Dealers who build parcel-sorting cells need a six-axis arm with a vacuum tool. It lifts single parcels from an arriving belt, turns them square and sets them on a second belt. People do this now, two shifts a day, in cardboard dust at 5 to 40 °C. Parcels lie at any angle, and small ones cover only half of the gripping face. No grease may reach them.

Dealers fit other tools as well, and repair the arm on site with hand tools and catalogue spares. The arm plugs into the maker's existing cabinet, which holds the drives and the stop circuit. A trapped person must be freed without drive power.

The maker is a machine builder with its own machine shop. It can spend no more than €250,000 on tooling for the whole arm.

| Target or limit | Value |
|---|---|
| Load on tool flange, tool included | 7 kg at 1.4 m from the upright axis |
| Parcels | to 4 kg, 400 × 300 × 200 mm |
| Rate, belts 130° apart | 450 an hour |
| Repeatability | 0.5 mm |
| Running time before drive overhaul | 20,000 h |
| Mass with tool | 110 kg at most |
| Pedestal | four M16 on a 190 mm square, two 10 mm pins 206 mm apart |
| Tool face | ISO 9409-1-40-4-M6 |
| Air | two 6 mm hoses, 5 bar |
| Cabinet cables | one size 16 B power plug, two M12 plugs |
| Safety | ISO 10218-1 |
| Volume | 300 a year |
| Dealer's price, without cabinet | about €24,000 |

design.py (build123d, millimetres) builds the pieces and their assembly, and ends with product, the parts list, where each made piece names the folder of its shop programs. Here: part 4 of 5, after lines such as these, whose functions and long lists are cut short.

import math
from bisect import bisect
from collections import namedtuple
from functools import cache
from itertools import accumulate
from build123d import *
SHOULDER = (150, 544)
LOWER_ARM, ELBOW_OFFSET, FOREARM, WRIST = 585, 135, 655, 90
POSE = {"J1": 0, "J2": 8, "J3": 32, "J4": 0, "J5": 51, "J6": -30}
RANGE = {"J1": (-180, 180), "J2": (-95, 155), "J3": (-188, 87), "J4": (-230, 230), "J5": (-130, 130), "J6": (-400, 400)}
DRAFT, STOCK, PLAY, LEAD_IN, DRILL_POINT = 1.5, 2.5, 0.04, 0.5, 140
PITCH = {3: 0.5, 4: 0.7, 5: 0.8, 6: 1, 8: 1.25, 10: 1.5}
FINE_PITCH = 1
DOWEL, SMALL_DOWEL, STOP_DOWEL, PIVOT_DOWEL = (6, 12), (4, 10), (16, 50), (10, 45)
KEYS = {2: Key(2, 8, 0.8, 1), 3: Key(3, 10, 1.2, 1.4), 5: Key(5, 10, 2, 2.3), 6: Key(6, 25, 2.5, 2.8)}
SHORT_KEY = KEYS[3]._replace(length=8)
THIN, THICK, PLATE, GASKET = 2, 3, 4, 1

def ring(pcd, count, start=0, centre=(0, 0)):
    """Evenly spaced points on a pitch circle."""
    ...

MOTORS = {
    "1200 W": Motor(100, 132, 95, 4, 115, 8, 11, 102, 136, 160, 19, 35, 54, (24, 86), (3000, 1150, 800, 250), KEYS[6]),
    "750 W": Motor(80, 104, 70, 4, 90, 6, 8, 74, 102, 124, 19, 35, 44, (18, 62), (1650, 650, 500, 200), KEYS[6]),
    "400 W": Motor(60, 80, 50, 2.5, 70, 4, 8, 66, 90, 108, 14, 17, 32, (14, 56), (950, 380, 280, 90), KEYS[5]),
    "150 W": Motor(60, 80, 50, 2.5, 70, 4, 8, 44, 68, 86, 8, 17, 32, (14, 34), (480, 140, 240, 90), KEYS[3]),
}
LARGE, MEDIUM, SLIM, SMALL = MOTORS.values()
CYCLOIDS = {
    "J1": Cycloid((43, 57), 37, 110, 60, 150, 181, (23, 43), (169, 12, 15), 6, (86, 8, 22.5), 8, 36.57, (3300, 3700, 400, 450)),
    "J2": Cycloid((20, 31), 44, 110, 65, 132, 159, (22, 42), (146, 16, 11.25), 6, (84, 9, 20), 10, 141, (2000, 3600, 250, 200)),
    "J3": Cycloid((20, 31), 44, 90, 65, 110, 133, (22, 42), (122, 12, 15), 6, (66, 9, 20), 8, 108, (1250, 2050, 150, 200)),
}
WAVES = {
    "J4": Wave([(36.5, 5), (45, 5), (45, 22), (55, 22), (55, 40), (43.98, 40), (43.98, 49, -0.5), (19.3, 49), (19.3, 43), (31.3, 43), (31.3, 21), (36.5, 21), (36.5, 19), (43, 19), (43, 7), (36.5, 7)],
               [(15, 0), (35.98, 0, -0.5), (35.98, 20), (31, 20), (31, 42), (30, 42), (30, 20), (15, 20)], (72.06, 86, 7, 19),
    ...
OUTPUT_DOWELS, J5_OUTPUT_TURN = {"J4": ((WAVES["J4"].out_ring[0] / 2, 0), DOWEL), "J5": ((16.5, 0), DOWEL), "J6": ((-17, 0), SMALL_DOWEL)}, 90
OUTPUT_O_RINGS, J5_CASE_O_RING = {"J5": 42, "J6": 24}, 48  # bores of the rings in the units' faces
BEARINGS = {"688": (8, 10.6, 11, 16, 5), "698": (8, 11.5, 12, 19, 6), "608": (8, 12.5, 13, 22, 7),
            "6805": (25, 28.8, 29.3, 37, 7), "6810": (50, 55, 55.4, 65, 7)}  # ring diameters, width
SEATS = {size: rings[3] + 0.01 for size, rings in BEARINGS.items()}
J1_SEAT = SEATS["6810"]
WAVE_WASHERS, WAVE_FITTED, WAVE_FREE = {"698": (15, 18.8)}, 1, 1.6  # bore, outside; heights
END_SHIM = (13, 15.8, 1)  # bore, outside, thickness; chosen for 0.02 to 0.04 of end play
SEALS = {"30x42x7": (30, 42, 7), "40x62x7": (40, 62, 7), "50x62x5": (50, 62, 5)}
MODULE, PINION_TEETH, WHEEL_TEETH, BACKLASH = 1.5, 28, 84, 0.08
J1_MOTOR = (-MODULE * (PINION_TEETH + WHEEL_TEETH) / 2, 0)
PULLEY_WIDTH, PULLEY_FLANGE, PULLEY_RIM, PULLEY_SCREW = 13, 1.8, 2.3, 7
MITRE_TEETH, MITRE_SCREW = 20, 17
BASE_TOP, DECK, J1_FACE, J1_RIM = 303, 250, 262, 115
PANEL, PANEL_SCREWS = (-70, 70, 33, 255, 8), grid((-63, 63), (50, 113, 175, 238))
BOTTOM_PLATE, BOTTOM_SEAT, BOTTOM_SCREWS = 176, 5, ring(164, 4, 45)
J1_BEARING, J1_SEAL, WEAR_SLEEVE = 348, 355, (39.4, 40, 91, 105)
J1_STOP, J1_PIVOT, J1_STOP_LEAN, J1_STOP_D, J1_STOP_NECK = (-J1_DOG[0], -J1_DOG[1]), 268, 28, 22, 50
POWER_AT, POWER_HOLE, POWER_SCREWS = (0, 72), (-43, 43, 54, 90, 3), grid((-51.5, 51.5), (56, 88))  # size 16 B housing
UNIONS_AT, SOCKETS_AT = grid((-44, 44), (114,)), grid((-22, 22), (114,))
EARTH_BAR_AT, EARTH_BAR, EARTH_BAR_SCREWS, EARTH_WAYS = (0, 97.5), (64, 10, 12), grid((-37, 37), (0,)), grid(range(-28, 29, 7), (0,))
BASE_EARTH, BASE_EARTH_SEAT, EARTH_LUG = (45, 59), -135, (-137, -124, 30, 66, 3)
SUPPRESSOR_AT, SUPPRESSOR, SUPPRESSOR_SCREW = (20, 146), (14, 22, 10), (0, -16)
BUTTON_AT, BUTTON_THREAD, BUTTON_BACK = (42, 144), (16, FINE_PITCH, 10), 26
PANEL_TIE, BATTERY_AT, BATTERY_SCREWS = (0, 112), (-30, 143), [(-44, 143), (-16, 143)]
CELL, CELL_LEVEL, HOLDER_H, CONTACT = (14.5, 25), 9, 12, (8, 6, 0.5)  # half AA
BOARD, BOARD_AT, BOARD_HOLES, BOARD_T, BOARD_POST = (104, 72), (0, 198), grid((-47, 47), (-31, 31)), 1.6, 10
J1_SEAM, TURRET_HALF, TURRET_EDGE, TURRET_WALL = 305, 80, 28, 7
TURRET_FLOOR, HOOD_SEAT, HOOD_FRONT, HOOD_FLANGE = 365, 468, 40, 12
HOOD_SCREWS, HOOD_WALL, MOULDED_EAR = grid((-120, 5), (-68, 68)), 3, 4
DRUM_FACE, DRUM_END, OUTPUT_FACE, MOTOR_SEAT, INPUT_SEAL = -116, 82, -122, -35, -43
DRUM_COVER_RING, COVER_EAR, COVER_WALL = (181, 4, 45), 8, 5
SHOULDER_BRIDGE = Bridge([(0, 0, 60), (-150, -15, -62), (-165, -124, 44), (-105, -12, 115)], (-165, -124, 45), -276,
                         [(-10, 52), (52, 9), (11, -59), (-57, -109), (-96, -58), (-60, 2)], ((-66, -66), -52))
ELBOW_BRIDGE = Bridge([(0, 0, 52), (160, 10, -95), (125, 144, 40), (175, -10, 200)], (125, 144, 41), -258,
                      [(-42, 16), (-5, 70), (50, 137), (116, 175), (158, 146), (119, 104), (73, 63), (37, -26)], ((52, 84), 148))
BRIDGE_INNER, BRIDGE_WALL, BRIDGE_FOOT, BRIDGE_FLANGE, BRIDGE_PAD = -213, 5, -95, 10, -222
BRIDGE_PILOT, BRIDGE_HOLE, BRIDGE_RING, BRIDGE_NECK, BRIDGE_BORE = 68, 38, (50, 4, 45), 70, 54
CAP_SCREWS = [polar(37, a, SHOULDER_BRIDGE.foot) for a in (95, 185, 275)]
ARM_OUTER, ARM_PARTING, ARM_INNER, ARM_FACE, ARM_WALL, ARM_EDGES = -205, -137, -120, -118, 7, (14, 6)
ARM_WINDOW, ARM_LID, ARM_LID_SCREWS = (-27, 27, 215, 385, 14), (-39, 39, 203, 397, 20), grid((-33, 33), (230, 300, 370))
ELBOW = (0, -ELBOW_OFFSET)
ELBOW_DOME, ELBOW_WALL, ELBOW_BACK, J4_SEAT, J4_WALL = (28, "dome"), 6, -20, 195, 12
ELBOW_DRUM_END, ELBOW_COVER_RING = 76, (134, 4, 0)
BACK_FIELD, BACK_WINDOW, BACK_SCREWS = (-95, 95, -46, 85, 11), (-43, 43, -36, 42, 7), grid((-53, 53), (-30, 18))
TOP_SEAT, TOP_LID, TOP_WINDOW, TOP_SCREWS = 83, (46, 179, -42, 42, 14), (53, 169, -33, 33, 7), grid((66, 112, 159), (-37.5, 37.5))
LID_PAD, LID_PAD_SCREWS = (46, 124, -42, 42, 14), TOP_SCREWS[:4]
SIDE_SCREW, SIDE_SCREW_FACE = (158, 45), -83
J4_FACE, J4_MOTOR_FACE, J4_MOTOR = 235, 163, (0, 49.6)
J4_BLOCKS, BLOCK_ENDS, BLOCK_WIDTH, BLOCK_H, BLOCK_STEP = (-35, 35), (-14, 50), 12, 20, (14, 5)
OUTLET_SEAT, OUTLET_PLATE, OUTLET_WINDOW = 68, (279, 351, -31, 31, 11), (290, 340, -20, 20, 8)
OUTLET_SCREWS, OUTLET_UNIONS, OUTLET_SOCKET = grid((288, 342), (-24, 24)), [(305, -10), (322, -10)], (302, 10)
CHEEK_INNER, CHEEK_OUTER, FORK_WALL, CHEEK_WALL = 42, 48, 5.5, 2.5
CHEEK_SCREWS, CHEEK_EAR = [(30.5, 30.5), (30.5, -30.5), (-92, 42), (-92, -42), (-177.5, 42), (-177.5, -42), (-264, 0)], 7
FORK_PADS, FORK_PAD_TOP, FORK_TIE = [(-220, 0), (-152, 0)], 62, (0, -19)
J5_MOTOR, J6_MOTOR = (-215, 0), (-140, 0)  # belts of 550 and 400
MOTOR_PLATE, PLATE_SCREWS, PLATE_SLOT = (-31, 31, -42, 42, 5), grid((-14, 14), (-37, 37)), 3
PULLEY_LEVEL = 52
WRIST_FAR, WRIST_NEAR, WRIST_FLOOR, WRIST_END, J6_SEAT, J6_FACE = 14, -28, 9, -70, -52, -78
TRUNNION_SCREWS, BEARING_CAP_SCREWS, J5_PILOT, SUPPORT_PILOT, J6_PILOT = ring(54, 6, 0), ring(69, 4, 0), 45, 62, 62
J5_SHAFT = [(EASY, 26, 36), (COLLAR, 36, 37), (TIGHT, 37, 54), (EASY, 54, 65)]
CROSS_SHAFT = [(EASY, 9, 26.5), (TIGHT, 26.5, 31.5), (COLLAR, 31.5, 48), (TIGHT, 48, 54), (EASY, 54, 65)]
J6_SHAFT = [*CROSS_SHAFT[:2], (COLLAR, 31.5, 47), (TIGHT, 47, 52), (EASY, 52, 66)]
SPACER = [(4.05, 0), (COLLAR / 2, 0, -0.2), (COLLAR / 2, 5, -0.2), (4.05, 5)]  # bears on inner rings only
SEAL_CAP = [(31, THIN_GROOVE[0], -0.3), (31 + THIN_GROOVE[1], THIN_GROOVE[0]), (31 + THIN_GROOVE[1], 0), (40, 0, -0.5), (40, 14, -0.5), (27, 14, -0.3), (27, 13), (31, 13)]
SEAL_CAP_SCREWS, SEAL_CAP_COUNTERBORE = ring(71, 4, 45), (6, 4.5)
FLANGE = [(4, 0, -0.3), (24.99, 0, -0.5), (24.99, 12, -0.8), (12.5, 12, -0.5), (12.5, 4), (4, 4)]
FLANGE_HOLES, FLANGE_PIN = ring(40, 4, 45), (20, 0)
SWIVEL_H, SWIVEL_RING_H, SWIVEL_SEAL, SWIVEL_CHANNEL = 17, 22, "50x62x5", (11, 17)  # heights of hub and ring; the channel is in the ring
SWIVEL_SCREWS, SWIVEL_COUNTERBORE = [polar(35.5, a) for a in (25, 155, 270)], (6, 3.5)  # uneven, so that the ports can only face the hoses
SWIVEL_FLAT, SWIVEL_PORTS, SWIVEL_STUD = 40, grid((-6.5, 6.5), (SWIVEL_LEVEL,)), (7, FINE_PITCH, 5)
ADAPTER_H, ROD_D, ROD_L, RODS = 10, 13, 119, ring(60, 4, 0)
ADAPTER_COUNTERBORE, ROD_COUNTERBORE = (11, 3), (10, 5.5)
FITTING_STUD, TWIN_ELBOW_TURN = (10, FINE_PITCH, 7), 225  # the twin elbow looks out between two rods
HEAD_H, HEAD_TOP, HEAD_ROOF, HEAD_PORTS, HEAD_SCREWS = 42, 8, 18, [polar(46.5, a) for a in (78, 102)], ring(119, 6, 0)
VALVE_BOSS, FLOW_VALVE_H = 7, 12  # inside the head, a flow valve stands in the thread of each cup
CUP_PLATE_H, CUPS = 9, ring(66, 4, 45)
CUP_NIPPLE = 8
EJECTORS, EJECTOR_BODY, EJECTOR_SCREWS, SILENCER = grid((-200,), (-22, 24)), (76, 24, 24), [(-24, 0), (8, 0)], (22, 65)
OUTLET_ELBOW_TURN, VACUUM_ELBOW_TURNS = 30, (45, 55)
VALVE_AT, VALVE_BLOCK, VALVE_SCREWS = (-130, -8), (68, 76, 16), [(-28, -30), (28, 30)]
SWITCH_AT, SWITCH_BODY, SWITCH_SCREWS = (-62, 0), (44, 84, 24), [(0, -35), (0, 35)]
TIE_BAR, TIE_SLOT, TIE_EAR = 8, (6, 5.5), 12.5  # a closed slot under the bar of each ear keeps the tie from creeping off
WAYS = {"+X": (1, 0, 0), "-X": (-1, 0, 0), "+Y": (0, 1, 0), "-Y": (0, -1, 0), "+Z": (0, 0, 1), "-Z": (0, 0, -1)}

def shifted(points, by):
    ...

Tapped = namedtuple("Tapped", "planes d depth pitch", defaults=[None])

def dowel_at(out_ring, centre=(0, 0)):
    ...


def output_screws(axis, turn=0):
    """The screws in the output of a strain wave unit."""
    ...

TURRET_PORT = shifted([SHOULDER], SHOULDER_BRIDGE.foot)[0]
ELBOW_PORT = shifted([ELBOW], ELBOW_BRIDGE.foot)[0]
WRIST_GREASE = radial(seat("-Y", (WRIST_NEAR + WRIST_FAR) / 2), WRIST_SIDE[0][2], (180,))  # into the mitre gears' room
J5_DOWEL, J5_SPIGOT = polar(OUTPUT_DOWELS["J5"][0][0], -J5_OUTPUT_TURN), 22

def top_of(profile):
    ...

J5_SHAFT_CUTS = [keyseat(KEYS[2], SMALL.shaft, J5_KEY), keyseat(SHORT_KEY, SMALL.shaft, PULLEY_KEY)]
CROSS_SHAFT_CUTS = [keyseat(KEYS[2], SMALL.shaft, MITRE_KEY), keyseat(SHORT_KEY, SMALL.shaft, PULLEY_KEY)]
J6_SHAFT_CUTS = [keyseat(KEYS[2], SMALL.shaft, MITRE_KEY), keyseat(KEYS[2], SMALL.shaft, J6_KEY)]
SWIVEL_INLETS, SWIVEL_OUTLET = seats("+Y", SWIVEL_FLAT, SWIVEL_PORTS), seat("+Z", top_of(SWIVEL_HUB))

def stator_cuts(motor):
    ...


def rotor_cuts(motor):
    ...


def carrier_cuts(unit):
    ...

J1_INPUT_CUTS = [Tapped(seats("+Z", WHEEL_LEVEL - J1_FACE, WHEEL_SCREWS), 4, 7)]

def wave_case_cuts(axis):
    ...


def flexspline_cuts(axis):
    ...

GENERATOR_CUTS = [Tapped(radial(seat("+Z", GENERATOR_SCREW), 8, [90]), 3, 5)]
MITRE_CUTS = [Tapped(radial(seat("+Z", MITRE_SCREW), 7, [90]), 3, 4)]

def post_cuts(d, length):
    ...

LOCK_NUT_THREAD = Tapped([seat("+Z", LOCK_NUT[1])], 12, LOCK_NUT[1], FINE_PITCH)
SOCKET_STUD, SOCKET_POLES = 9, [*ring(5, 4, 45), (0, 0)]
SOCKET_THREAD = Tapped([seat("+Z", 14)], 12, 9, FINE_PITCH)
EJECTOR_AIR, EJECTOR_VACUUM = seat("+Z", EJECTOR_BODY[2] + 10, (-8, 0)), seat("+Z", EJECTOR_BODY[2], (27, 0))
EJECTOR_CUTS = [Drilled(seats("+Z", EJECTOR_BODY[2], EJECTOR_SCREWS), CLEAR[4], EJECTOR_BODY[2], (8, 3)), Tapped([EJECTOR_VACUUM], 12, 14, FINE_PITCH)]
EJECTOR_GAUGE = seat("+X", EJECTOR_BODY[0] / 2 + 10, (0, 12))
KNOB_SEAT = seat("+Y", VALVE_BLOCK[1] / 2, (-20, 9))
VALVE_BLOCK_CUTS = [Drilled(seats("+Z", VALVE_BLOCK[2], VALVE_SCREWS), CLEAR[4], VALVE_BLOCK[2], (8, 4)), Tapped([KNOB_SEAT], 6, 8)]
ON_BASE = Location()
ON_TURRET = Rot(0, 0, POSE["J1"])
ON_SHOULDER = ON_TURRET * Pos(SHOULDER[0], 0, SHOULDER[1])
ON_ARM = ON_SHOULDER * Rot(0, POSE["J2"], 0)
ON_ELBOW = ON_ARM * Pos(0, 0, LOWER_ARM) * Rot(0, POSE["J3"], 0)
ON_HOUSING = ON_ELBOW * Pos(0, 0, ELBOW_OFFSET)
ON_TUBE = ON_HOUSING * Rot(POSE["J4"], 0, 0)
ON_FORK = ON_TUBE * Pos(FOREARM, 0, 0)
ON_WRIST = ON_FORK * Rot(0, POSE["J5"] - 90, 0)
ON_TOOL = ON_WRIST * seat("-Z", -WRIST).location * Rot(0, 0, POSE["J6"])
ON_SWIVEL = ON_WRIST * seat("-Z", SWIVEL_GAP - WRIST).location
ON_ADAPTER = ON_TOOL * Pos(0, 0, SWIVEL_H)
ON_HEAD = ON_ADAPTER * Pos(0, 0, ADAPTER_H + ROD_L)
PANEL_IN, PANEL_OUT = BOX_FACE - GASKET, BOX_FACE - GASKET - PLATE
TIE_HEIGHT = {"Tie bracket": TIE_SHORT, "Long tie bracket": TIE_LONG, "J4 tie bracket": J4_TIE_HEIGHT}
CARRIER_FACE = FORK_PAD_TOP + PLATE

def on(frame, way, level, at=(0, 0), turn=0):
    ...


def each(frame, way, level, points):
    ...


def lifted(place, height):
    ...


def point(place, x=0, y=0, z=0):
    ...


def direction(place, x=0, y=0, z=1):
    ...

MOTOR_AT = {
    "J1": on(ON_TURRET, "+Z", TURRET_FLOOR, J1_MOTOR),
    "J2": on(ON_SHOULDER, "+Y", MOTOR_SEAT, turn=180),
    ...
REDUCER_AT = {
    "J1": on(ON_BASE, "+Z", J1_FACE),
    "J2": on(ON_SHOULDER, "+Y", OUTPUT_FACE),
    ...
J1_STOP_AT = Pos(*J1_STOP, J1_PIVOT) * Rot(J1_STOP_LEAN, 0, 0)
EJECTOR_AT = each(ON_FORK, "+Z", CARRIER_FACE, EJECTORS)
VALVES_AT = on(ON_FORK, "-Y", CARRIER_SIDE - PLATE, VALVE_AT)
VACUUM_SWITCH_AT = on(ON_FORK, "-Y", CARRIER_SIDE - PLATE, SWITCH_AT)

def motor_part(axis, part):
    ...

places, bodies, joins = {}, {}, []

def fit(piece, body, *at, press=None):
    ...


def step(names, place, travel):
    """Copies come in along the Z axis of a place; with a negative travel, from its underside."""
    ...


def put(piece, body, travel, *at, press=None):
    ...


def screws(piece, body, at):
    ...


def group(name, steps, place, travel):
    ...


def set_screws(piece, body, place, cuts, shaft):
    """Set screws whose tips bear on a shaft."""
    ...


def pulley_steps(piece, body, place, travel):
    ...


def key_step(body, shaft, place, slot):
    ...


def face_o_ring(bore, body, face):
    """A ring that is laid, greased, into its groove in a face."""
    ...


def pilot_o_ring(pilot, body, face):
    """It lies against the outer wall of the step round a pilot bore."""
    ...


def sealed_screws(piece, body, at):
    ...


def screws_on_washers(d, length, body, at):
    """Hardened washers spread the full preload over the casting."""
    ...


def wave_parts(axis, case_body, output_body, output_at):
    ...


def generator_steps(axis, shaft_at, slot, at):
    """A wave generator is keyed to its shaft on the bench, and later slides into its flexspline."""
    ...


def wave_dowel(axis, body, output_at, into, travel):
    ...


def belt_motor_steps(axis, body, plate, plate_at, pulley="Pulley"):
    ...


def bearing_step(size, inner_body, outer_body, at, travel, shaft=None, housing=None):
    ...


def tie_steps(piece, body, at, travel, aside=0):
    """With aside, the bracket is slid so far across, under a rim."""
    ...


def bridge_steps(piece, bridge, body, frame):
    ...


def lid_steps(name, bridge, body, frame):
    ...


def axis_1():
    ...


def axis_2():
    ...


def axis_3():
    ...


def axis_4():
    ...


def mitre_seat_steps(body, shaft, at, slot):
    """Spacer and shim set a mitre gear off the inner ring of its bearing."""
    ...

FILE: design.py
def wrist_bench_steps():
    down, j5_output_at = on(ON_WRIST, "-Z", 0), on(ON_WRIST, "+Y", WRIST_FAR, turn=J5_OUTPUT_TURN)
    flange_at, cap_at = lifted(ON_TOOL, -top_of(FLANGE)), lifted(down, -WRIST_END)
    j5_unit = [{"put": wave_parts("J5", "forearm", "wrist", j5_output_at)}, wave_dowel("J5", "wrist", j5_output_at, "J5 flexspline-1", -12),
               face_o_ring(OUTPUT_O_RINGS["J5"], "wrist", on(j5_output_at, "-Z", 0)), face_o_ring(J5_CASE_O_RING, "forearm", on(ON_FORK, "+Y", CHEEK_INNER))]
    j6_shaft = [{"put": fit("J6 shaft", "J6 input", down)}, bearing_step("688", "J6 input", "wrist", lifted(down, J6_SHAFT[1][1]), -25, "J6 shaft-1"),
                bearing_step("688", "J6 input", "wrist", lifted(down, J6_SHAFT[3][1]), 25, "J6 shaft-1"),
                *mitre_seat_steps("J6 input", "J6 shaft-1", down, J6_SHAFT_CUTS[0]),
                put("Bearing retainer", "wrist", 20, lifted(down, -J6_SEAT)), put("Hub spacer", "J6 input", 20, lifted(down, J6_SHAFT[4][1])),
                *generator_steps("J6", down, J6_SHAFT_CUTS[1], on(down, "-Z", -J6_FACE))]
    flange = [{"put": fit("Tool flange", "tool", flange_at)}, wave_dowel("J6", "tool", on(flange_at, "-Z", 0), "Tool flange-1", 12),
              put("Dowel", "tool", 12, on(ON_TOOL, "+Z", -DOWEL[1] / 2, FLANGE_PIN), press="Tool flange-1")]
    return [{"put": fit("Wrist body", "wrist", ON_WRIST)}, *group("J5 reducer", j5_unit, j5_output_at, 35),
            *screws_on_washers(4, 12, "wrist", each(ON_WRIST, "-Y", WRIST_FLOOR, output_screws("J5", -J5_OUTPUT_TURN))),
            put("End play shim", "wrist", 50, lifted(down, J6_SHAFT[1][1] - END_SHIM[2])), *group("J6 shaft", j6_shaft, down, 70),
            {"put": fit("Mitre gear", "J6 input", down), "path": [direction(ON_WRIST, 0, 0, 12.5), direction(ON_WRIST, 0, -60, 0)]},
            *set_screws("Set screw M3x3", "J6 input", down, MITRE_CUTS, SMALL.shaft),
            step(wave_parts("J6", "wrist", "tool", on(flange_at, "-Z", 0)), down, 35),
            screws("Cap screw M3x30", "wrist", each(REDUCER_AT["J6"], "-Z", 4, ring(*WAVES["J6"].case_ring))),
            face_o_ring(OUTPUT_O_RINGS["J6"], "tool", flange_at),
            *group("tool flange", flange, flange_at, 20), screws("Cap screw M4x10", "tool", each(flange_at, "+Z", 4, output_screws("J6"))),
            *group("seal cap", [{"put": fit("Seal cap", "wrist", cap_at)}, put("Lip seal 50x62x5", "wrist", -25, lifted(cap_at, 8), press="Seal cap-1"),
                                pilot_o_ring(J6_PILOT, "wrist", on(cap_at, "-Z", 0))], down, 30),
            screws("Cap screw M3x16", "wrist", each(cap_at, "+Z", top_of(SEAL_CAP) - SEAL_CAP_COUNTERBORE[1], SEAL_CAP_SCREWS)),
            put("Grease plug", "wrist", 12, ON_WRIST * WRIST_GREASE[0].location), pilot_o_ring(J5_PILOT, "wrist", on(ON_WRIST, "-Y", WRIST_NEAR))]


def wrist_steps():
    """The wrist goes in 1 mm off the far cheek and is then drawn against it, so that the O-ring between them stays in its groove."""
    near, far = on(ON_WRIST, "-Y", 0), on(ON_FORK, "+Y", 0)
    trunnion_at, driver_at = lifted(near, -WRIST_NEAR), near * Rot(0, 0, 180 / MITRE_TEETH)
    input_cap_at, bearing_cap_at = lifted(far, CHEEK_OUTER), on(ON_FORK, "-Y", -CHEEK_OUTER)
    wrist, between = wrist_bench_steps(), lifted(far, J5_SHAFT[2][1] + BEARINGS["688"][4])
    j5_input = [{"put": fit("J5 shaft", "J5 input", far)}, bearing_step("688", "J5 input", "forearm", lifted(far, J5_SHAFT[2][1]), 35, "J5 shaft-1"),
                put("Hub spacer", "J5 input", 30, between), put("End play shim", "forearm", 30, between), put("Input cap", "forearm", 35, input_cap_at),
                bearing_step("608", "J5 input", "forearm", lifted(between, top_of(SPACER)), 25, "J5 shaft-1"),
                *generator_steps("J5", far, J5_SHAFT_CUTS[0], REDUCER_AT["J5"])]
    support = [{"put": fit("Trunnion", "wrist", trunnion_at)}, bearing_step("6805", "wrist", "forearm", lifted(near, 40), 30, "Trunnion-1")]
    trunnion = [{"put": fit("Cross shaft", "cross shaft", driver_at)}, bearing_step("688", "cross shaft", "wrist", lifted(near, CROSS_SHAFT[1][1]), -25, "Cross shaft-1"),
                *group("support", support, trunnion_at, 50), put("Wave washer 698", "wrist", 25, lifted(near, CROSS_SHAFT[3][1] - WAVE_FITTED)),
                bearing_step("698", "cross shaft", "wrist", lifted(near, CROSS_SHAFT[3][1]), 25, "Cross shaft-1"),
                *mitre_seat_steps("cross shaft", "Cross shaft-1", driver_at, CROSS_SHAFT_CUTS[0]),
                put("Mitre gear", "cross shaft", -20, driver_at), *set_screws("Set screw M3x3", "cross shaft", driver_at, MITRE_CUTS, SMALL.shaft)]
    return [{"group": "wrist", "steps": wrist}, {"put": ["@wrist"], "path": [direction(ON_FORK, 0, -1, 0), direction(ON_FORK, 130, 0, 0)]},
            pilot_o_ring(J5_PILOT, "forearm", input_cap_at),
            *group("J5 input", j5_input, far, 30), screws("Cap screw M4x20", "forearm", each(input_cap_at, "+Z", 3, ring(*WAVES["J5"].case_ring))),
            *group("trunnion", trunnion, near, 50), screws("Cap screw M3x12", "wrist", each(trunnion_at, "+Z", 5, TRUNNION_SCREWS)),
            put("Bearing cap", "forearm", 35, bearing_cap_at), screws("Button screw M3x8", "forearm", each(bearing_cap_at, "+Z", 3, BEARING_CAP_SCREWS))]


def wrist_belt_steps(axis, way, motor_at, driven, shaft, slot):
    side = on(ON_FORK, way, 0)
    plate_at = on(side, "+Z", CHEEK_OUTER, motor_at)
    return [key_step(driven, f"{shaft}-1", places[shaft][0], slot), *pulley_steps("Pulley", driven, on(places[shaft][0], "-Z", PULLEY_LEVEL + PULLEY_WIDTH), -20),
            *group(f"{axis} motor", belt_motor_steps(axis, "forearm", "Wrist motor plate", plate_at), side, 100),
            {"put": fit(f"{axis} belt", "forearm", lifted(side, PULLEY_LEVEL + 2)), "in_place": "threaded"},
            screws("Button screw M4x10", "forearm", each(plate_at, "+Z", THICK, PLATE_SCREWS))]


def cable_way_steps():
    board_holes, holder_at = shifted(BOARD_HOLES, BOARD_AT), on(ON_BASE, "+X", PANEL_IN, BATTERY_AT)
    bar_at, suppressor_at = each(ON_BASE, "+X", PANEL_IN, (EARTH_BAR_AT, SUPPRESSOR_AT))
    contacts = [on(holder_at * Rot(0, 0, turn), "+Y", CELL[1] / 2, (0, CELL_LEVEL)) for turn in (0, 180)]
    panel = [{"put": fit("Connector plate", "base", on(ON_BASE, "+X", PANEL_OUT))},
             put("Power connector", "base", 20, on(ON_BASE, "-X", PANEL_OUT, POWER_AT)), screws("Button screw M4x8", "base", each(ON_BASE, "-X", PANEL_OUT - 4, POWER_SCREWS)),
             put("Air union", "base", 20, *each(ON_BASE, "-X", PANEL_OUT, UNIONS_AT)),
             *(put(piece, "base", 20, at) for piece, at in zip(("Bus inlet", "Panel socket"), each(ON_BASE, "-X", PANEL_OUT, SOCKETS_AT))),
             put("Lock nut", "base", 15, *each(ON_BASE, "+X", PANEL_IN, UNIONS_AT + SOCKETS_AT)),
             put("Earth bar", "base", 20, bar_at), screws("Earth screw M4x6", "base", each(bar_at, "+Z", THIN, EARTH_BAR_SCREWS)),
             put("Brake suppressor", "base", 20, suppressor_at), screws("Button screw M3x6", "base", [on(suppressor_at, "+Z", THIN, SUPPRESSOR_SCREW)]),
             put("Release button", "base", 30, on(ON_BASE, "-X", PANEL_OUT, BUTTON_AT)),
             *tie_steps("Long tie bracket", "base", on(ON_BASE, "+X", PANEL_IN, PANEL_TIE, 90), 20),
             put("Board post", "base", 12, *each(ON_BASE, "+X", PANEL_IN, board_holes)), put("Resolver board", "base", 20, on(ON_BASE, "+X", PANEL_IN + BOARD_POST, BOARD_AT)),
             screws("Button screw M3x8", "base", each(ON_BASE, "+X", PANEL_IN + BOARD_POST + BOARD_T, board_holes)),
             step(fit("Battery holder", "base", holder_at) + fit("Holder contact", "base", *contacts), holder_at, 20), screws("Button screw M3x6", "base", each(ON_BASE, "+X", PANEL_IN + 3, BATTERY_SCREWS)),
             put("Backup cell", "base", 20, lifted(holder_at, CELL_LEVEL))]
    joins.append(["Backup cell-1", "Battery holder-1", "clamp"])  # the holder's sprung jaws are drawn as straight walls
    return [*bridge_steps("Shoulder bridge", SHOULDER_BRIDGE, "turret", ON_SHOULDER), *bridge_steps("Elbow bridge", ELBOW_BRIDGE, "elbow", ON_ELBOW),
            screws("Earth screw M4x6", "base", [on(ON_BASE, "-X", BASE_EARTH_SEAT - 1, BASE_EARTH)]),
            put("Connector gasket", "base", -20, on(ON_BASE, "+X", PANEL_IN)), *group("connector plate", panel, on(ON_BASE, "-X", 0), 100),
            screws("Button screw M4x10", "base", each(ON_BASE, "-X", PANEL_OUT, PANEL_SCREWS))]


def cover_steps():
    outlet_at, cap_at = on(ON_TUBE, "+Z", OUTLET_SEAT), on(ON_SHOULDER, "-Y", SHOULDER_BRIDGE.outer - GASKET)
    outlets = [{"put": fit("Outlet plate", "forearm", outlet_at)}, put("Rotary union", "forearm", 20, *(on(outlet_at, "+Z", THICK, at, OUTLET_ELBOW_TURN) for at in OUTLET_UNIONS)),
               put("Panel socket", "forearm", 20, on(outlet_at, "+Z", THICK, OUTLET_SOCKET)), put("Lock nut", "forearm", 15, *each(outlet_at, "-Z", 0, [*OUTLET_UNIONS, OUTLET_SOCKET]))]
    steps = [*group("outlet plate", outlets, outlet_at, 25), screws("Button screw M4x10", "forearm", each(outlet_at, "+Z", THICK, OUTLET_SCREWS)),
             *lid_steps("Shoulder", SHOULDER_BRIDGE, "turret", ON_SHOULDER), *lid_steps("Elbow", ELBOW_BRIDGE, "elbow", ON_ELBOW),
             put("Bridge cap", "turret", 20, cap_at), screws("Cap screw M4x12", "turret", each(cap_at, "+Z", MOULDED_EAR, CAP_SCREWS)),
             put("Bottom plate", "base", 20, on(ON_BASE, "-Z", BOTTOM_SEAT)), screws("Button screw M4x10", "base", each(ON_BASE, "-Z", BOTTOM_SEAT - THIN, BOTTOM_SCREWS)),
             put("Turret hood", "turret", 100, ON_TURRET), screws("Cap screw M4x12", "turret", each(ON_TURRET, "+Z", HOOD_SEAT + MOULDED_EAR, HOOD_SCREWS)),
             put("Drum cover", "turret", 60, on(ON_SHOULDER, "+Y", DRUM_END)), screws("Cap screw M4x16", "turret", each(ON_SHOULDER, "+Y", DRUM_END + COVER_EAR, ring(*DRUM_COVER_RING))),
             put("Arm lid", "lower arm", -15, on(ON_ARM, "-Y", ARM_FACE + THIN)), screws("Button screw M4x10", "lower arm", each(ON_ARM, "+Y", ARM_FACE + THIN, ARM_LID_SCREWS)),
             put("Elbow cover", "elbow", 30, on(ON_ELBOW, "+Y", ELBOW_DRUM_END)), screws("Button screw M4x16", "elbow", each(ON_ELBOW, "+Y", ELBOW_DRUM_END + COVER_EAR, ring(*ELBOW_COVER_RING))),
             put("Belt lid", "elbow", 15, on(ON_HOUSING, "+Z", TOP_SEAT)), screws("Button screw M3x8", "elbow", each(ON_HOUSING, "+Z", TOP_SEAT + THIN, TOP_SCREWS[len(LID_PAD_SCREWS):])),
             put("Lid pad", "elbow", 15, on(ON_HOUSING, "+Z", TOP_SEAT + THIN)), screws("Button screw M3x10", "elbow", each(ON_HOUSING, "+Z", TOP_SEAT + THIN + THICK, LID_PAD_SCREWS)),
             screws("Button screw M4x8", "elbow", [on(ON_HOUSING, "-Y", SIDE_SCREW_FACE, SIDE_SCREW)]),
             step(fit("Elbow cap", "elbow", ON_HOUSING), REDUCER_AT["J4"], 60), screws("Cap screw M4x12", "elbow", each(ON_HOUSING, "-X", ELBOW_BACK - MOULDED_EAR, BACK_SCREWS))]
    for side in (ON_FORK, ON_FORK * Rot(180, 0, 0)):
        steps += [step(fit("Cheek cover", "forearm", side), on(side, "+Y", 0), 30), screws("Cap screw M3x12", "forearm", each(side, "+Y", CHEEK_OUTER + CHEEK_EAR, CHEEK_SCREWS))]
    return steps


def swivel_steps():
    """The seals stand back to back on the channel's shoulders, so that the vacuum presses their lips onto the hub; they go in with vacuum grease."""
    seals = [on(ON_SWIVEL, way, level - sum(WAYS[way]) * SEALS[SWIVEL_SEAL][2]) for way, level in zip(("+Z", "-Z"), SWIVEL_CHANNEL)]
    fixed = [{"put": fit("Swivel ring", "wrist", ON_SWIVEL)}, *(put("Swivel seal", "wrist", -20, at, press="Swivel ring-1") for at in seals),
             put("Swivel fitting", "wrist", 15, *(ON_SWIVEL * inlet.location for inlet in SWIVEL_INLETS))]
    turning = [{"put": fit("Swivel hub", "tool", ON_TOOL)}, put("Dowel", "tool", 20, on(ON_ADAPTER, "+Z", -DOWEL[1] / 2, FLANGE_PIN), press="Swivel hub-1")]
    return [*group("swivel ring", fixed, ON_SWIVEL, 20), screws("Cap screw M3x25", "wrist", each(ON_SWIVEL, "+Z", SWIVEL_RING_H - SWIVEL_COUNTERBORE[1], SWIVEL_SCREWS)),
            *group("swivel hub", turning, ON_TOOL, 30)]


def tool_steps():
    plate_at = lifted(ON_HEAD, HEAD_H + GASKET)
    stem = [{"put": fit("Tool adapter", "tool", ON_ADAPTER)}, put("Stem rod", "tool", 20, *each(ON_ADAPTER, "+Z", ADAPTER_H, RODS)),
            screws("Cap screw M5x16", "tool", each(ON_ADAPTER, "-Z", ROD_COUNTERBORE[1], RODS))]
    cups = [{"put": fit("Cup plate", "tool", plate_at)}, put("Flow valve", "tool", 15, *each(plate_at, "-Z", -VALVE_BOSS, CUPS)),
            put("Suction cup", "tool", 20, *each(plate_at, "+Z", CUP_PLATE_H, CUPS))]
    valves = fit("Valve block", "forearm", VALVES_AT) + fit("Regulator knob", "forearm", VALVES_AT * KNOB_SEAT.location)
    return [*group("stem", stem, ON_TOOL, 20), screws("Cap screw M6x30", "tool", each(ON_ADAPTER, "+Z", ADAPTER_H - ADAPTER_COUNTERBORE[1], FLANGE_HOLES)),
            put("Twin elbow", "tool", 140, ON_TOOL * SWIVEL_OUTLET.location * Rot(0, 0, TWIN_ELBOW_TURN)),
            put("Suction head", "tool", 20, ON_HEAD), *sealed_screws("Cap screw M5x30", "tool", each(ON_HEAD, "+Z", HEAD_ROOF, RODS)),
            put("Head gasket", "tool", 10, lifted(ON_HEAD, HEAD_H)), *group("cup plate", cups, plate_at, 25),
            screws("Cap screw M4x12", "tool", each(plate_at, "+Z", CUP_PLATE_H - 5, HEAD_SCREWS)),
            put("Hose fitting", "tool", 15, *each(ON_HEAD, "-Z", HEAD_TOP, HEAD_PORTS)),
            put("Valve carrier", "forearm", 130, ON_FORK), screws("Cap screw M5x10", "forearm", each(ON_FORK, "+Z", CARRIER_FACE, FORK_PADS)),
            put("Ejector", "forearm", 30, *EJECTOR_AT), screws("Cap screw M4x25", "forearm", [at for ejector in EJECTOR_AT for at in each(ejector, "+Z", EJECTOR_BODY[2] - 3, EJECTOR_SCREWS)]),
            put("Elbow union", "forearm", 20, *(at * EJECTOR_VACUUM.location * Rot(0, 0, turn) for at, turn in zip(EJECTOR_AT, VACUUM_ELBOW_TURNS))),
            put("Blanking plug", "forearm", 12, EJECTOR_AT[1] * EJECTOR_GAUGE.location, press="Ejector-2"),  # the port's collet grips it
            step(valves, VALVES_AT, 30), screws("Cap screw M4x16", "forearm", each(VALVES_AT, "+Z", VALVE_BLOCK[2] - 4, VALVE_SCREWS)),
            put("Vacuum switch", "forearm", 30, VACUUM_SWITCH_AT), screws("Cap screw M4x16", "forearm", each(VACUUM_SWITCH_AT, "+Z", SWITCH_BODY[2] / 2, SWITCH_SCREWS)),
            put("Tool plug", "forearm", 15, places["Panel socket"][1] * SOCKET_THREAD.planes[0].location)]


order = [*axis_1(), *axis_2(), *axis_3(), *axis_4(), *wrist_steps(), *wrist_belt_steps("J5", "+Y", J5_MOTOR, "J5 input", "J5 shaft", J5_SHAFT_CUTS[1]),
         *wrist_belt_steps("J6", "-Y", J6_MOTOR, "cross shaft", "Cross shaft", CROSS_SHAFT_CUTS[1]), *cable_way_steps(), *cover_steps(), *swivel_steps(), *tool_steps()]


# ---------------------------------------------------------------- Pieces

WHITE = "#e6e8e5 paint"
MADE = [
    ("aluminium A356", WHITE, ["Base", "Turret", "Drum cover", "Lower arm", "Shoulder bridge", "Elbow bridge", "Elbow housing", "Elbow cover", "Forearm tube", "Wrist fork", "Wrist body"]),
    ("PC-ABS", "#e6e8e5 plastic", ["Turret hood", "Elbow cap", "Cheek cover", "Bridge cap"]),
    ("aluminium 5052-H32", WHITE, ["Shoulder lid", "Elbow lid", "Arm lid", "Belt lid", "Lid pad", "Bottom plate"]),
    ("steel DC01", "zinc steel", ["Outlet plate", "J4 motor plate", "Wrist motor plate"]),
    ("structural steel S355", "zinc steel", ["Connector plate", "Tie bracket", "Long tie bracket", "J4 tie bracket"]),
    ("structural steel S355", "black paint", ["Valve carrier"]),
    ("rubber NBR", "black rubber", ["Shoulder gasket", "Elbow gasket", "Connector gasket", "Head gasket"]),
    ("aluminium 6061-T6", WHITE, ["Ring cover"]),
    ("aluminium 6061-T6", "aluminium", ["Bearing cap", "Input cap", "Bearing retainer", "Seal ring", "Pulley", "J4 motor pulley", "J4 pulley", "J4 motor block", "Swivel hub", "Stem rod", "Suction head"]),
    ("aluminium 6061-T6", "black paint", ["Seal cap", "Swivel ring", "Tool adapter", "Cup plate"]),
    ("alloy steel 42CrMo4", "steel", ["Trunnion", "J5 shaft", "Cross shaft", "J6 shaft", "Hub spacer", "Tool flange", "Centre gear", "J1 pinion"]),
    ("alloy steel 42CrMo4", WHITE, ["Stop pin"]),
    ("alloy steel 42CrMo4", "zinc steel", ["J1 stop pin"]),
    ("acetal (POM)", "white plastic", ["J1 sleeve", "J4 sleeve", "Neck liner"]),
    ("FR4", "green plastic", ["Resolver board"]),
]
pieces = {name: {"folder": name.lower().replace(" ", "_"), "material": material, "finish": finish} for material, finish, names in MADE for name in names}


def bought(name, sold_as, material, finish, grams, cuts=(), stud=None):
    """A unit with its tapped holes; stud is (diameter, pitch, length) of a thread below z = 0."""
    threads = [{"male": False, "d": cut.d, "pitch": cut.pitch or PITCH[cut.d], "from": list(plane.origin), "to": list(plane.offset(-cut.depth).origin)}
               for cut in cuts if isinstance(cut, Tapped) for plane in cut.planes]
    if stud:
        threads.append({"male": True, "d": stud[0], "pitch": stud[1], "from": [0, 0, 0], "to": [0, 0, -stud[2]]})
    pieces[name] = {"bought": sold_as, "material": material, "finish": finish, "grams": grams, **({"threads": threads} if threads else {})}

def list_bought():
    for (size, motor), torque, brake, speed in zip(MOTORS.items(), (3.8, 2.4, 1.27, 0.48), (4.5, 2.5, 1.3, 0.6), (5000, 5000, 6000, 6500)):
        unit = f"AC servo motor {size} 200 V, {torque} N m at 3000 rpm, {speed} rpm at most, {motor.frame} mm frame, with resolver and 24 V brake {brake} N m"
        for part, finish, grams, cuts in zip(("stator", "rotor", "brake", "resolver"), ("black paint", "steel", "dark grey paint", "black plastic"), motor.grams, (stator_cuts(motor), rotor_cuts(motor), (), ())):
            bought(f"Motor {part} {size}", unit, "steel", finish, grams, cuts)
    for (axis, unit), size in zip(CYCLOIDS.items(), ("27C", "42N", "25N")):
        sold_as, (case, carrier, bearing, gear) = f"cycloidal reducer RV-{size}, ratio {unit.ratio}, with angular-contact main bearings", unit.grams
        bought(f"{axis} reducer case", sold_as, "steel", "blackened steel", case)
        bought(f"{axis} reducer carrier", sold_as, "steel", "steel", carrier, carrier_cuts(unit))
        bought(f"{axis} main bearing", sold_as, "steel", "chrome", bearing)
        bought("J1 reducer input" if axis == "J1" else f"{axis} input gear", sold_as, "steel", "steel", gear, J1_INPUT_CUTS if axis == "J1" else ())
    for (axis, unit), size in zip(WAVES.items(), ("SHG-25", "CSD-20", "CSD-17")):
        sold_as = f"strain wave reducer {size}-{unit.ratio}-2UH with crossed roller bearing"
        for part, finish, grams, cuts in zip(("reducer case", "flexspline", "crossed roller bearing", "wave generator"), (WHITE if axis == "J5" else "blackened steel", "steel", "chrome", "steel"), unit.grams, (wave_case_cuts(axis), flexspline_cuts(axis), (), () if axis == "J4" else GENERATOR_CUTS)):
            bought(f"{axis} {part}", sold_as, "steel", finish, grams, cuts)
    for axis, length in (("J4", 240), ("J5", 550), ("J6", 400)):
        bought(f"{axis} belt", f"toothed belt HTD {length}-5M-9", "rubber", "black rubber", round(length / 30))
    for size, (shaft, outside, width) in SEALS.items():
        bought(f"Lip seal {size}", f"shaft seal DIN 3760 {size} NBR", "rubber NBR", "black rubber", round((outside ** 2 - shaft ** 2) * width / 700))
    # Screws and set screws are ordered with a dry locking patch to DIN 267-28, earth screws with a toothed washer instead
    standards = {"Cap screw": "ISO4762", "Button screw": "ISO7380", "Earth screw": "ISO7380", "Set screw": "ISO4026", "Washer": "ISO7089", "O-ring": "ORING"}
    for name in places:
        kind, _, size = name.rpartition(" ")
        if kind in standards:
            pieces[name] = {"bought": f"{standards[kind]} {size}" + " 12.9" * (kind == "Cap screw"), **({"finish": "zinc steel"} if "7380" in standards[kind] else {})}
    # The wrist's ball bearings are the sealed kind, 2RS, and keep the grease out of the belt rooms
    for race, grams in (("inner", 20), ("outer", 32)):
        pieces.update({f"Bearing {size} {race} ring": {"bought": f"BEARING {size}"} for size in BEARINGS if size != "6810"})
        bought(f"Bearing 6810 {race} ring", "ball bearing 6810, 50 x 65 x 7", "steel", "steel", grams)
    pieces["Dowel"] = {"bought": "ISO2338 {}x{}".format(*DOWEL)}
    pieces["Small dowel"] = {"bought": "ISO2338 {}x{}".format(*SMALL_DOWEL)}
    pieces["Pivot dowel"] = {"bought": "ISO2338 {}x{}".format(*PIVOT_DOWEL)}
    bought("Stop dowel", "hardened dowel pin ISO 8734, {} m6 x {}".format(*STOP_DOWEL), "steel", "steel", 78)
    for key, grams in ((KEYS[2], 0.2), (SHORT_KEY, 0.5), (KEYS[3], 0.7)):
        size = f"{key.width}x{key.width}x{key.length}"
        bought(f"Key {size}", f"parallel key DIN 6885 A {size}", "steel", "steel", grams)
    for size, (bore, outside) in WAVE_WASHERS.items():
        bought(f"Wave washer {size}", f"wave spring washer {bore} x {outside}, {WAVE_FREE} high when free, 15 N at {WAVE_FITTED}", "spring steel", "blackened steel", 0.1)
    bought("Mesh shim", "shim ring 8 x 10 x 0.5, from a set of 0.3 to 0.7 in steps of 0.05", "steel", "steel", 0.1)
    bought("End play shim", "ground shim ring {} x {} x {}, from a set of 0.8 to 1.2 in steps of 0.02".format(*END_SHIM), "steel", "steel", 0.5)
    bought("V-ring", "V-ring seal V-70A NBR", "rubber NBR", "black rubber", 10)
    bought("Wear sleeve", "stainless wear sleeve for a 40 mm shaft seal, 14 long", "stainless steel 304", "steel", 4)
    bought("Mitre gear", "stock mitre gear, module 1, 20 teeth, hardened, bore 8 with keyway", "steel", "steel", 14, MITRE_CUTS)
    bought("Grease plug", "screw plug DIN 906 M10x1", "steel", "zinc steel", 4, stud=(10, FINE_PITCH, 8))
    for name, finish in (("Stop buffer", "black rubber"), ("Pale stop buffer", "#d5d6cf rubber")):
        bought(name, "polyurethane buffer sleeve 28 x 22 for a 16 mm pin, 90 Shore A" + ", natural" * (name != "Stop buffer"), "rubber", finish, 11)
    bought("Seal washer", "bonded seal M5, steel with NBR lip", "steel", "zinc steel", 0.4)
    bought("Lock nut", "lock nut M12x1, 15 across flats", "brass", "chrome", 2, [LOCK_NUT_THREAD])
    bought("Edge guard", "dip-moulded vinyl cap for flat bar 38 x 3", "PVC", "black plastic", 1)
    bought("Blanking plug", "blanking plug for a 4 mm push-in port", "PP", "black plastic", 0.3)
    bought("Board post", "hexagon standoff M3 x 10, male and female", "brass", "brass", 2, post_cuts(3, BOARD_POST), (3, PITCH[3], THICK))
    bought("Power connector", "heavy-duty bulkhead connector size 16 B, modular, 250 V: 9 pins 40 A, 30 pins 10 A and a leading earth pin 40 A", "aluminium", "grey paint", 260)
    bought("Release button", "shrouded push button switch M16x1, momentary, two changeover contacts, 24 V DC 5 A, screw terminals", "brass", "chrome", 25, stud=BUTTON_THREAD)
    bought("Earth bar", "earth terminal bar, 9 spring terminals to 2.5 mm2", "brass", "brass", 45)
    bought("Brake suppressor", "varistor suppressor for 24 V DC coils, S14K30, 9 J, potted, with leads", "PA6", "black plastic", 6)
    bought("Panel socket", "M12 panel socket, female, A-coded, 5 poles, 60 V 4 A", "brass", "chrome", 16, [SOCKET_THREAD], (12, FINE_PITCH, SOCKET_STUD))
    bought("Bus inlet", "M12 panel connector, male, B-coded, 4 poles, 60 V 4 A", "brass", "chrome", 14, stud=(12, FINE_PITCH, SOCKET_STUD))
    bought("Tool plug", "M12 angled plug, 5 poles, moulded on its cable", "TPU", "grey plastic", 8, stud=(12, FINE_PITCH, 8))
    bought("Air union", "push-in bulkhead union for 6 mm hose, M12x1", "brass", "chrome", 18, stud=(12, FINE_PITCH, 12))
    bought("Elbow union", "push-in bulkhead elbow for 6 mm hose, M12x1, swivelling", "brass", "chrome", 22, stud=(12, FINE_PITCH, 12))
    bought("Rotary union", "rotary push-in bulkhead elbow for 6 mm hose, M12x1, its straight port turns freely under pressure", "brass", "chrome", 26, stud=(12, FINE_PITCH, 12))
    bought("Hose fitting", "push-in fitting for 6 mm hose, M10x1", "brass", "chrome", 14, stud=FITTING_STUD)
    bought("Swivel seal", f"shaft seal {SWIVEL_SEAL} NBR, short-lip type for vacuum and up to 2 bar", "rubber NBR", "black rubber", 10)
    bought("Swivel fitting", "push-in fitting for 6 mm hose, M7, with hexagon socket and sealing ring", "brass", "chrome", 5, stud=SWIVEL_STUD)
    bought("Twin elbow", "push-in banjo elbow for two 6 mm hoses, M10x1, swivelling, with hexagon socket and sealing ring", "brass", "chrome", 28, stud=FITTING_STUD)
    holder = "clip-in holder, size half AA, with contacts and lead"
    bought("Battery holder", holder, "PP", "black plastic", 4)
    bought("Holder contact", holder, "brass", "chrome", 0.2)
    bought("Backup cell", "primary lithium cell ER14250, 3.6 V, for the turn counts", "steel", "blue plastic", 10)
    bought("Suction cup", "bellows suction cup 42 mm with M10x1 nipple", "rubber NBR", "#3a2a2a rubber", 22, stud=(10, FINE_PITCH, CUP_NIPPLE))
    bought("Flow valve", "self-closing vacuum flow valve M10x1, spring-loaded, with screen and sealing ring: shuts at 16 l/min but for a 1 mm bypass, open to blow-off",
           "brass", "brass", 12, stud=FITTING_STUD)
    bought("Ejector", "two-stage vacuum ejector with filter and silencer, -850 mbar and 60 l/min at 5 bar", "aluminium", "aluminium", 130, EJECTOR_CUTS)
    valves = "valve block 24 V 2 W: suction valve, blow-off valve and regulator"
    bought("Valve block", valves, "aluminium", "dark grey paint", 260, VALVE_BLOCK_CUTS)
    bought("Regulator knob", valves, "ABS", "#b9b45a plastic", 5, stud=(6, PITCH[6], 6))
    bought("Vacuum switch", "in-line vacuum switch 24 V with two 4 mm ports, in a distributor box for two valves", "ABS", "black plastic", 70)


list_bought()


# ---------------------------------------------------------------- Tolerances

def placed_closely(way, level, at, d, zone=0.02, **size):
    """A round feature whose axis lies within a zone about its place."""
    return {"at": point(on(ON_BASE, way, level, at)), "d": d, "position": zone, **size}


def dowel_hole(way, level, at, **zone):
    return placed_closely(way, level, at, DOWEL[0], size="H7", **zone)


def pilot_bore(way, level, d, at=(0, 0), zone=0.02):
    return placed_closely(way, level, at, d, zone, size="H7")


def bearing_seat(way, level, size):
    return placed_closely(way, level, (0, 0), SEATS[size], 0.025, size="JS7")


def level_closely(x, y, z, band=0.05):
    """A plane face that lies within a band to either side."""
    return {"at": [x, y, z], "place": band}


def datum_fit(way, level, d, size, at=(0, 0)):
    """The bore or spigot from which the other features are placed."""
    return {"at": point(on(ON_BASE, way, level, at)), "d": d, "size": size}


def drum_bores(centre, unit, motor):
    """The motor's input gear runs true to its reducer."""
    return [datum_fit("-Y", OUTPUT_FACE + unit.faces[1] + 10, unit.case, "H7", centre), pilot_bore("+Y", MOTOR_SEAT - 3, motor.pilot, centre, 0.04)]


def bridge_seat_bores(at):
    return [pilot_bore("-Y", BRIDGE_FOOT - 1.5, BRIDGE_PILOT, at, 0.05), dowel_hole("-Y", BRIDGE_FOOT + 3, *dowel_at(BRIDGE_RING, at), zone=0.05)]


def drum_datums(centre, unit):
    x, z = centre
    flange_seat = OUTPUT_FACE + unit.faces[1]
    return [[x + unit.case / 2 + 5, flange_seat, z], [x + unit.case / 2, flange_seat + 10, z]]


# The face that each housing seats on, then the bore or spigot that centres it.
DATUMS = {
    "Turret": drum_datums(SHOULDER, CYCLOIDS["J2"]),
    "Elbow housing": drum_datums(ELBOW, CYCLOIDS["J3"]),
    "Wrist fork": [[-34, CHEEK_INNER, 0], [J5_PILOT / 2, CHEEK_INNER + 2, 0]],
    "Wrist body": [[0, WRIST_FAR, 28], [J5_SPIGOT / 2, WRIST_FAR - 2, 0]],
    "Trunnion": [[0, 26, 0], [J5_PILOT / 2, 0, -3]],
    "Input cap": [[26, 0, 0], [J5_PILOT / 2, 0, -4]],
    "Bearing cap": [[24, 24, 0], [SUPPORT_PILOT / 2, 0, -4]],
}
tolerances = {name: {"general": "ISO 2768-mK", **({"datums": DATUMS[name]} if name in DATUMS else {}), "features": features} for name, features in {
    "Base": [dowel_hole("+Z", J1_FACE - 3, *dowel_at(CYCLOIDS["J1"].out_ring))],
    "Lower arm": [dowel_hole("+Y", OUTPUT_FACE - 3, *dowel_at(CYCLOIDS[axis].out_ring, hub), zone=0.06) for axis, hub in (("J2", (0, 0)), ("J3", (0, LOWER_ARM)))],
    "Turret": [pilot_bore("-Z", J1_SEAM + 10, CYCLOIDS["J1"].case, zone=0.1), placed_closely("-Z", J1_BEARING + 3, (0, 0), J1_SEAT, 0.06), pilot_bore("+Z", TURRET_FLOOR - 3, LARGE.pilot, J1_MOTOR, 0.06),
               *drum_bores(SHOULDER, CYCLOIDS["J2"], LARGE), *bridge_seat_bores(TURRET_PORT)],
    "Elbow housing": [*drum_bores(ELBOW, CYCLOIDS["J3"], MEDIUM), *bridge_seat_bores(ELBOW_PORT)],
    "J4 motor block": [level_closely(24, 0, BLOCK_H)],
    "Wrist fork": [pilot_bore("+Y", CHEEK_INNER + 2, J5_PILOT), pilot_bore("-Y", -CHEEK_INNER - 2, SUPPORT_PILOT)],
    "Wrist body": [pilot_bore("+Y", WRIST_FAR - 2, J5_SPIGOT), pilot_bore("-Y", WRIST_NEAR + 4, J5_PILOT), dowel_hole("+Y", WRIST_FAR - 2, J5_DOWEL), level_closely(0, WRIST_NEAR, 30),
                   pilot_bore("-Z", WRIST_END + 8, J6_PILOT), bearing_seat("-Z", J6_SEAT + 10, "688"), level_closely(15, 0, J6_SEAT)],
    "Trunnion": [datum_fit("+Z", -3, J5_PILOT - PLAY / 2, "js6"), placed_closely("+Z", 15, (0, 0), 25.01, 0.025, size="js6"),
                 bearing_seat("+Z", 0, "688"), bearing_seat("+Z", 23, "698"), level_closely(7.4, 0, 3.5)],
    "Input cap": [datum_fit("+Z", -4, J5_PILOT - PLAY / 2, "js6"), bearing_seat("+Z", -8, "688"), bearing_seat("+Z", 2, "608")],
    "Bearing cap": [datum_fit("+Z", -4, SUPPORT_PILOT - PLAY / 2, "js6"), bearing_seat("+Z", -4, "6805")],
    **{name: [placed_closely("+Y", BRIDGE_FOOT - 2, bridge.foot, BRIDGE_PILOT - PLAY), dowel_hole("+Y", BRIDGE_FOOT - 3, *dowel_at(BRIDGE_RING, bridge.foot))]
       for name, bridge in (("Shoulder bridge", SHOULDER_BRIDGE), ("Elbow bridge", ELBOW_BRIDGE))},
    "Tool flange": [datum_fit("+Z", top_of(FLANGE) - 4, 50 - PLAY / 2, "js6"),  # lies inside the rim's h8
                    placed_closely("+Z", top_of(FLANGE) - 3, (0, 0), 25, size="H7"), dowel_hole("+Z", top_of(FLANGE) - 3, FLANGE_PIN),
                    pilot_bore("+Z", 2, 8), pilot_bore("+Z", 2, SMALL_DOWEL[0], OUTPUT_DOWELS["J6"][0])],
    "Swivel hub": [*(placed_closely("+Z", level, (0, 0), 25 - PLAY) for level in (-2, SWIVEL_H + 3)), dowel_hole("+Z", 3, FLANGE_PIN)],
    "Tool adapter": [pilot_bore("+Z", 3, 25), dowel_hole("+Z", 3, FLANGE_PIN)],
}.items()}


# ---------------------------------------------------------------- Joints and drives

def hinge(name, carrier, body, place):
    limits = {"range": [end - POSE[name] for end in RANGE[name]]} if name in RANGE else {}
    return {"name": name, "type": "hinge", "on": carrier, "moves": body, "at": point(place), "axis": direction(place), **limits}


joints = [
    hinge("J1", "base", "turret", on(ON_BASE, "+Z", J1_SEAM)),
    hinge("J2", "turret", "lower arm", on(ON_SHOULDER, "+Y", 0)),
    hinge("J3", "lower arm", "elbow", on(ON_ELBOW, "+Y", 0)),
    hinge("J4", "elbow", "forearm", on(ON_HOUSING, "+X", J4_FACE)),
    hinge("J5", "forearm", "wrist", on(ON_FORK, "+Y", 0)),
    hinge("J6", "wrist", "tool", on(ON_WRIST, "-Z", J6_FACE)),
    *(hinge(f"{axis} input", carrier, f"{axis} input", REDUCER_AT[axis]) for axis, carrier in (("J1", "turret"), ("J4", "elbow"), ("J5", "forearm"), ("J6", "wrist"))),
    {**hinge("J1 stop", "base", "J1 stop", on(J1_STOP_AT, "+X", 0)), "range": [-2 * J1_STOP_LEAN, 0]},
    hinge("cross shaft", "wrist", "cross shaft", on(ON_WRIST, "+Y", WRIST_NEAR)),
    *(hinge(f"{axis} rotor", carrier, f"{axis} rotor", MOTOR_AT[axis]) for axis, carrier in zip(MOTOR_AT, ("turret", "turret", "elbow", "elbow", "forearm", "forearm"))),
]
stops = [{"joint": "J1 stop", "at": end, "between": ["J1 stop pin-1", "Base-1"]} for end in (-2 * J1_STOP_LEAN, 0)]
followers = [{"joint": "J1 stop", "between": ["Stop buffer-1", "Stop dowel-1"], "pushed": True}]
couples = [
    {"follows": "J1 input", "drive": "J1", "ratio": -CYCLOIDS["J1"].ratio, "between": ["J1 reducer input-1", "J1 reducer carrier-1"], "unit": True},
    {"follows": "J1 rotor", "drive": "J1 input", "ratio": -WHEEL_TEETH / PINION_TEETH, "between": ["J1 pinion-1", "Centre gear-1"]},
    *({"follows": f"{axis} rotor", "drive": axis, "ratio": way * CYCLOIDS[axis].ratio, "between": [f"{axis} input gear-1", f"{axis} reducer carrier-1"], "unit": True} for axis, way in (("J2", 1), ("J3", -1))),
    *({"follows": f"{axis} input", "drive": axis, "ratio": way * WAVES[axis].ratio, "between": [f"{axis} wave generator-1", f"{axis} flexspline-1"], "unit": True} for axis, way in (("J4", 1), ("J5", -1), ("J6", 1))),
    {"follows": "cross shaft", "drive": "J6 input", "ratio": -1, "between": ["Mitre gear-2", "Mitre gear-1"]},
    {"follows": "J4 rotor", "drive": "J4 input", "between": ["J4 motor pulley-1", "J4 pulley-1"], "belt": "J4 belt-1"},
    {"follows": "J5 rotor", "drive": "J5 input", "between": ["Pulley-2", "Pulley-1"], "belt": "J5 belt-1"},
    {"follows": "J6 rotor", "drive": "cross shaft", "between": ["Pulley-4", "Pulley-3"], "belt": "J6 belt-1"},  # it also turns one to one with J5
]
RATINGS = {"J1": (265, 660, 250), "J2": (410, 900, 180), "J3": (200, 350, 250), "J4": (22, 60, 500), "J5": (24, 51, 415), "J6": (11, 23, 720)}
drives = [{"joint": axis, "by": [motor_part(axis, "stator"), motor_part(axis, "rotor")], "rated": rated, "peak": peak, "speed": speed, "brake": True, **({"with": "J5"} if axis == "J6" else {})}
          for axis, (rated, peak, speed) in RATINGS.items()]

# One cycle: down onto a parcel, lift, swing to the other belt while turning it square, set it down, return.
CYCLE = [((0, 10, 0, 0, -10, 0), 0.7), ((0, -8, -14, 0, 22, 0), 0.8), ((-80, -12, -24, 35, 15, -200), 1.1), ((-130, 30, -32, 0, 2, -360), 1.2),
         ((-110, -5, -20, -30, 30, -120), 0.8), ((55, 0, -18, 0, 18, 60), 1.4), ((0, 0, 0, 0, 0, 0), 0.9)]
show = [{"move": dict(zip(POSE, angles)), "seconds": seconds} for angles, seconds in CYCLE]


# ---------------------------------------------------------------- Wiring and air
# The cabinet, on 230 V mains, is left out. It holds the mains breaker, the six drives, fused 24 V outputs and the two-channel
# stop circuit, which cuts the drives' torque and the brakes' supply, so that the brakes fall in.
# Motor phases, 200 V, from the drives by the power connector: J1, J2 6 A (18 A peak) and J3 4.2 A (13 A) on its 40 A pins and 20 A motor plugs;
# J4 2.6 A (8 A) and J5, J6 1.3 A (4 A) on its 10 A pins and motor plugs of 9 and 5 A.
# Brakes, 24 V: 0.5 A each on J1 to J3, 0.3 A each on J4 to J6, all through the release button on the connector plate. At rest it passes the
# cabinet's brake output. While it is held, two contacts in series pass a fused 24 V, which the cabinet gives only with its mode key at brake release.
# A varistor lies across the coils behind the button, and a sense wire reports their voltage to the stop circuit. All come by the power connector.
# Resolver board, 24 V 0.3 A and RS-485, by the bus inlet; it excites and reads all six resolvers, each by three screened twisted pairs.
# Without the 24 V it runs on its 3.6 V cell and goes on counting turns.
# Tool, 24 V 0.3 A, by the tool socket: two valve outputs and the vacuum switch's input. Air: two lines at 5 bar.
# Earth: from the power connector's leading pin to the earth bar, and from there to the base, the lower arm and each motor's frame, which earths its link.
# Suction: valve block, two ejectors, swivel, head, flow valves, cups. Blow-off: valve block, vacuum switch, the first ejector's vacuum side, swivel, head.
# The vacuum hoses end on the swivel's ring, so that they cross J5 only; the stem hoses turn with the tool. The tool cable lies low, under their sweep.
# The flow valve of an uncovered cup shuts but for its bypass. The switch is taught with all cups uncovered, and reports a grip from 25 mbar more vacuum.

PHASES = {"1200 W": ("AWG16", 6, 0.5), "750 W": ("AWG16", 4.2, 0.5), "400 W": ("AWG20", 2.6, 0.3), "150 W": ("AWG22", 1.3, 0.3)}  # wire, amps, brake's amps
TORSION_WIRE = "PTFE flex 600 V"
TOOL_NETS = [("TOOL_24V", "brown", 0.1), ("SUCK", "white", 0.1), ("TOOL_0V", "blue", 0.3), ("BLOW", "black", 0.1), ("GRIPPED", "grey", 0.02)]
BUNDLE = 10  # from a bracket's tongue to the middle of the harness


def terminal(copy, by, place, **more):
    return {"on": copy, "by": by, "at": point(place), "out": direction(place), "row": direction(place, 1, 0, 0), **more}


def port(piece, number, mouth):
    """A hose end in a mouth of a unit."""
    return terminal(f"{piece}-{number}", "fitting", places[piece][number - 1] * mouth.location)


def socket_back(piece, number, poles):
    back = on(places[piece][number - 1], "-Z", -SOCKET_STUD)
    return terminal(f"{piece}-{number}", "solder", back, pins={str(k): point(back, *at) for k, at in enumerate(SOCKET_POLES[:poles], 1)})


def tied(piece, number, along, ear=0, off=-BUNDLE):
    """A heat-stabilised cable tie through the slot of one ear or, where the harness follows the tongue, through both slots."""
    place, height = places[piece][number - 1], TIE_HEIGHT[piece]
    at = (off, ear * TIE_EAR, height - (TIE_BAR / 2 if ear else TIE_BAR + TIE_SLOT[1] / 2))
    return {"tie": f"{piece}-{number}", "at": point(place, *at), "along": direction(place, *WAYS[along])}


def led(frame, *points):
    return [point(frame, *at) for at in points]


def braided(*via):
    return {"via": list(via), "cover": "braid"}


def hose(d, start, end):
    return {"kind": f"blue PU hose {d} mm", "d": d, "from": start, "to": end}


def resolver_nets(number):
    """The nets on the pins of a resolver plug: three pairs, then the screen."""
    return ["EXC_P", "EXC_N", *(f"{wave}{number}_{side}" for wave in ("SIN", "COS") for side in "PN"), "GND"]


def resolver_cables(axis, number):
    """One cable of three pairs; through J4, three thin pairs that bear its twist, with their screens joined at the plugs."""
    colours = ("white", "brown", "yellow", "blue", "red", "black", "grey")
    *cores, screen = [[net, str(pin), str(pin), colour, 0.03] for pin, (net, colour) in enumerate(zip(resolver_nets(number), colours), 1)]
    ends = {"from": f"{axis} input", "to": f"{axis} resolver"}
    if axis in ("J5", "J6"):
        return [{"kind": "2x0.08 screened PTFE robot cable", "d": 2, **ends, "cores": pair} for pair in (cores[:2] + [screen], cores[2:4], cores[4:])]
    return [{"kind": "3x2x0.08 screened robot cable", "d": 3.5, **ends, "cores": [*cores, screen]}]


def inline_plug(place, body, mate):
    return {"by": "JST SM 5", "at": point(place), "out": direction(place), "row": direction(place, 1, 0, 0), "body": body, "mates": mate}


INLET_PAIR, OUTLET_PAIR = on(ON_BASE, "+X", -110, (44, 90)), on(ON_TUBE, "-Z", 10, (318, 42))
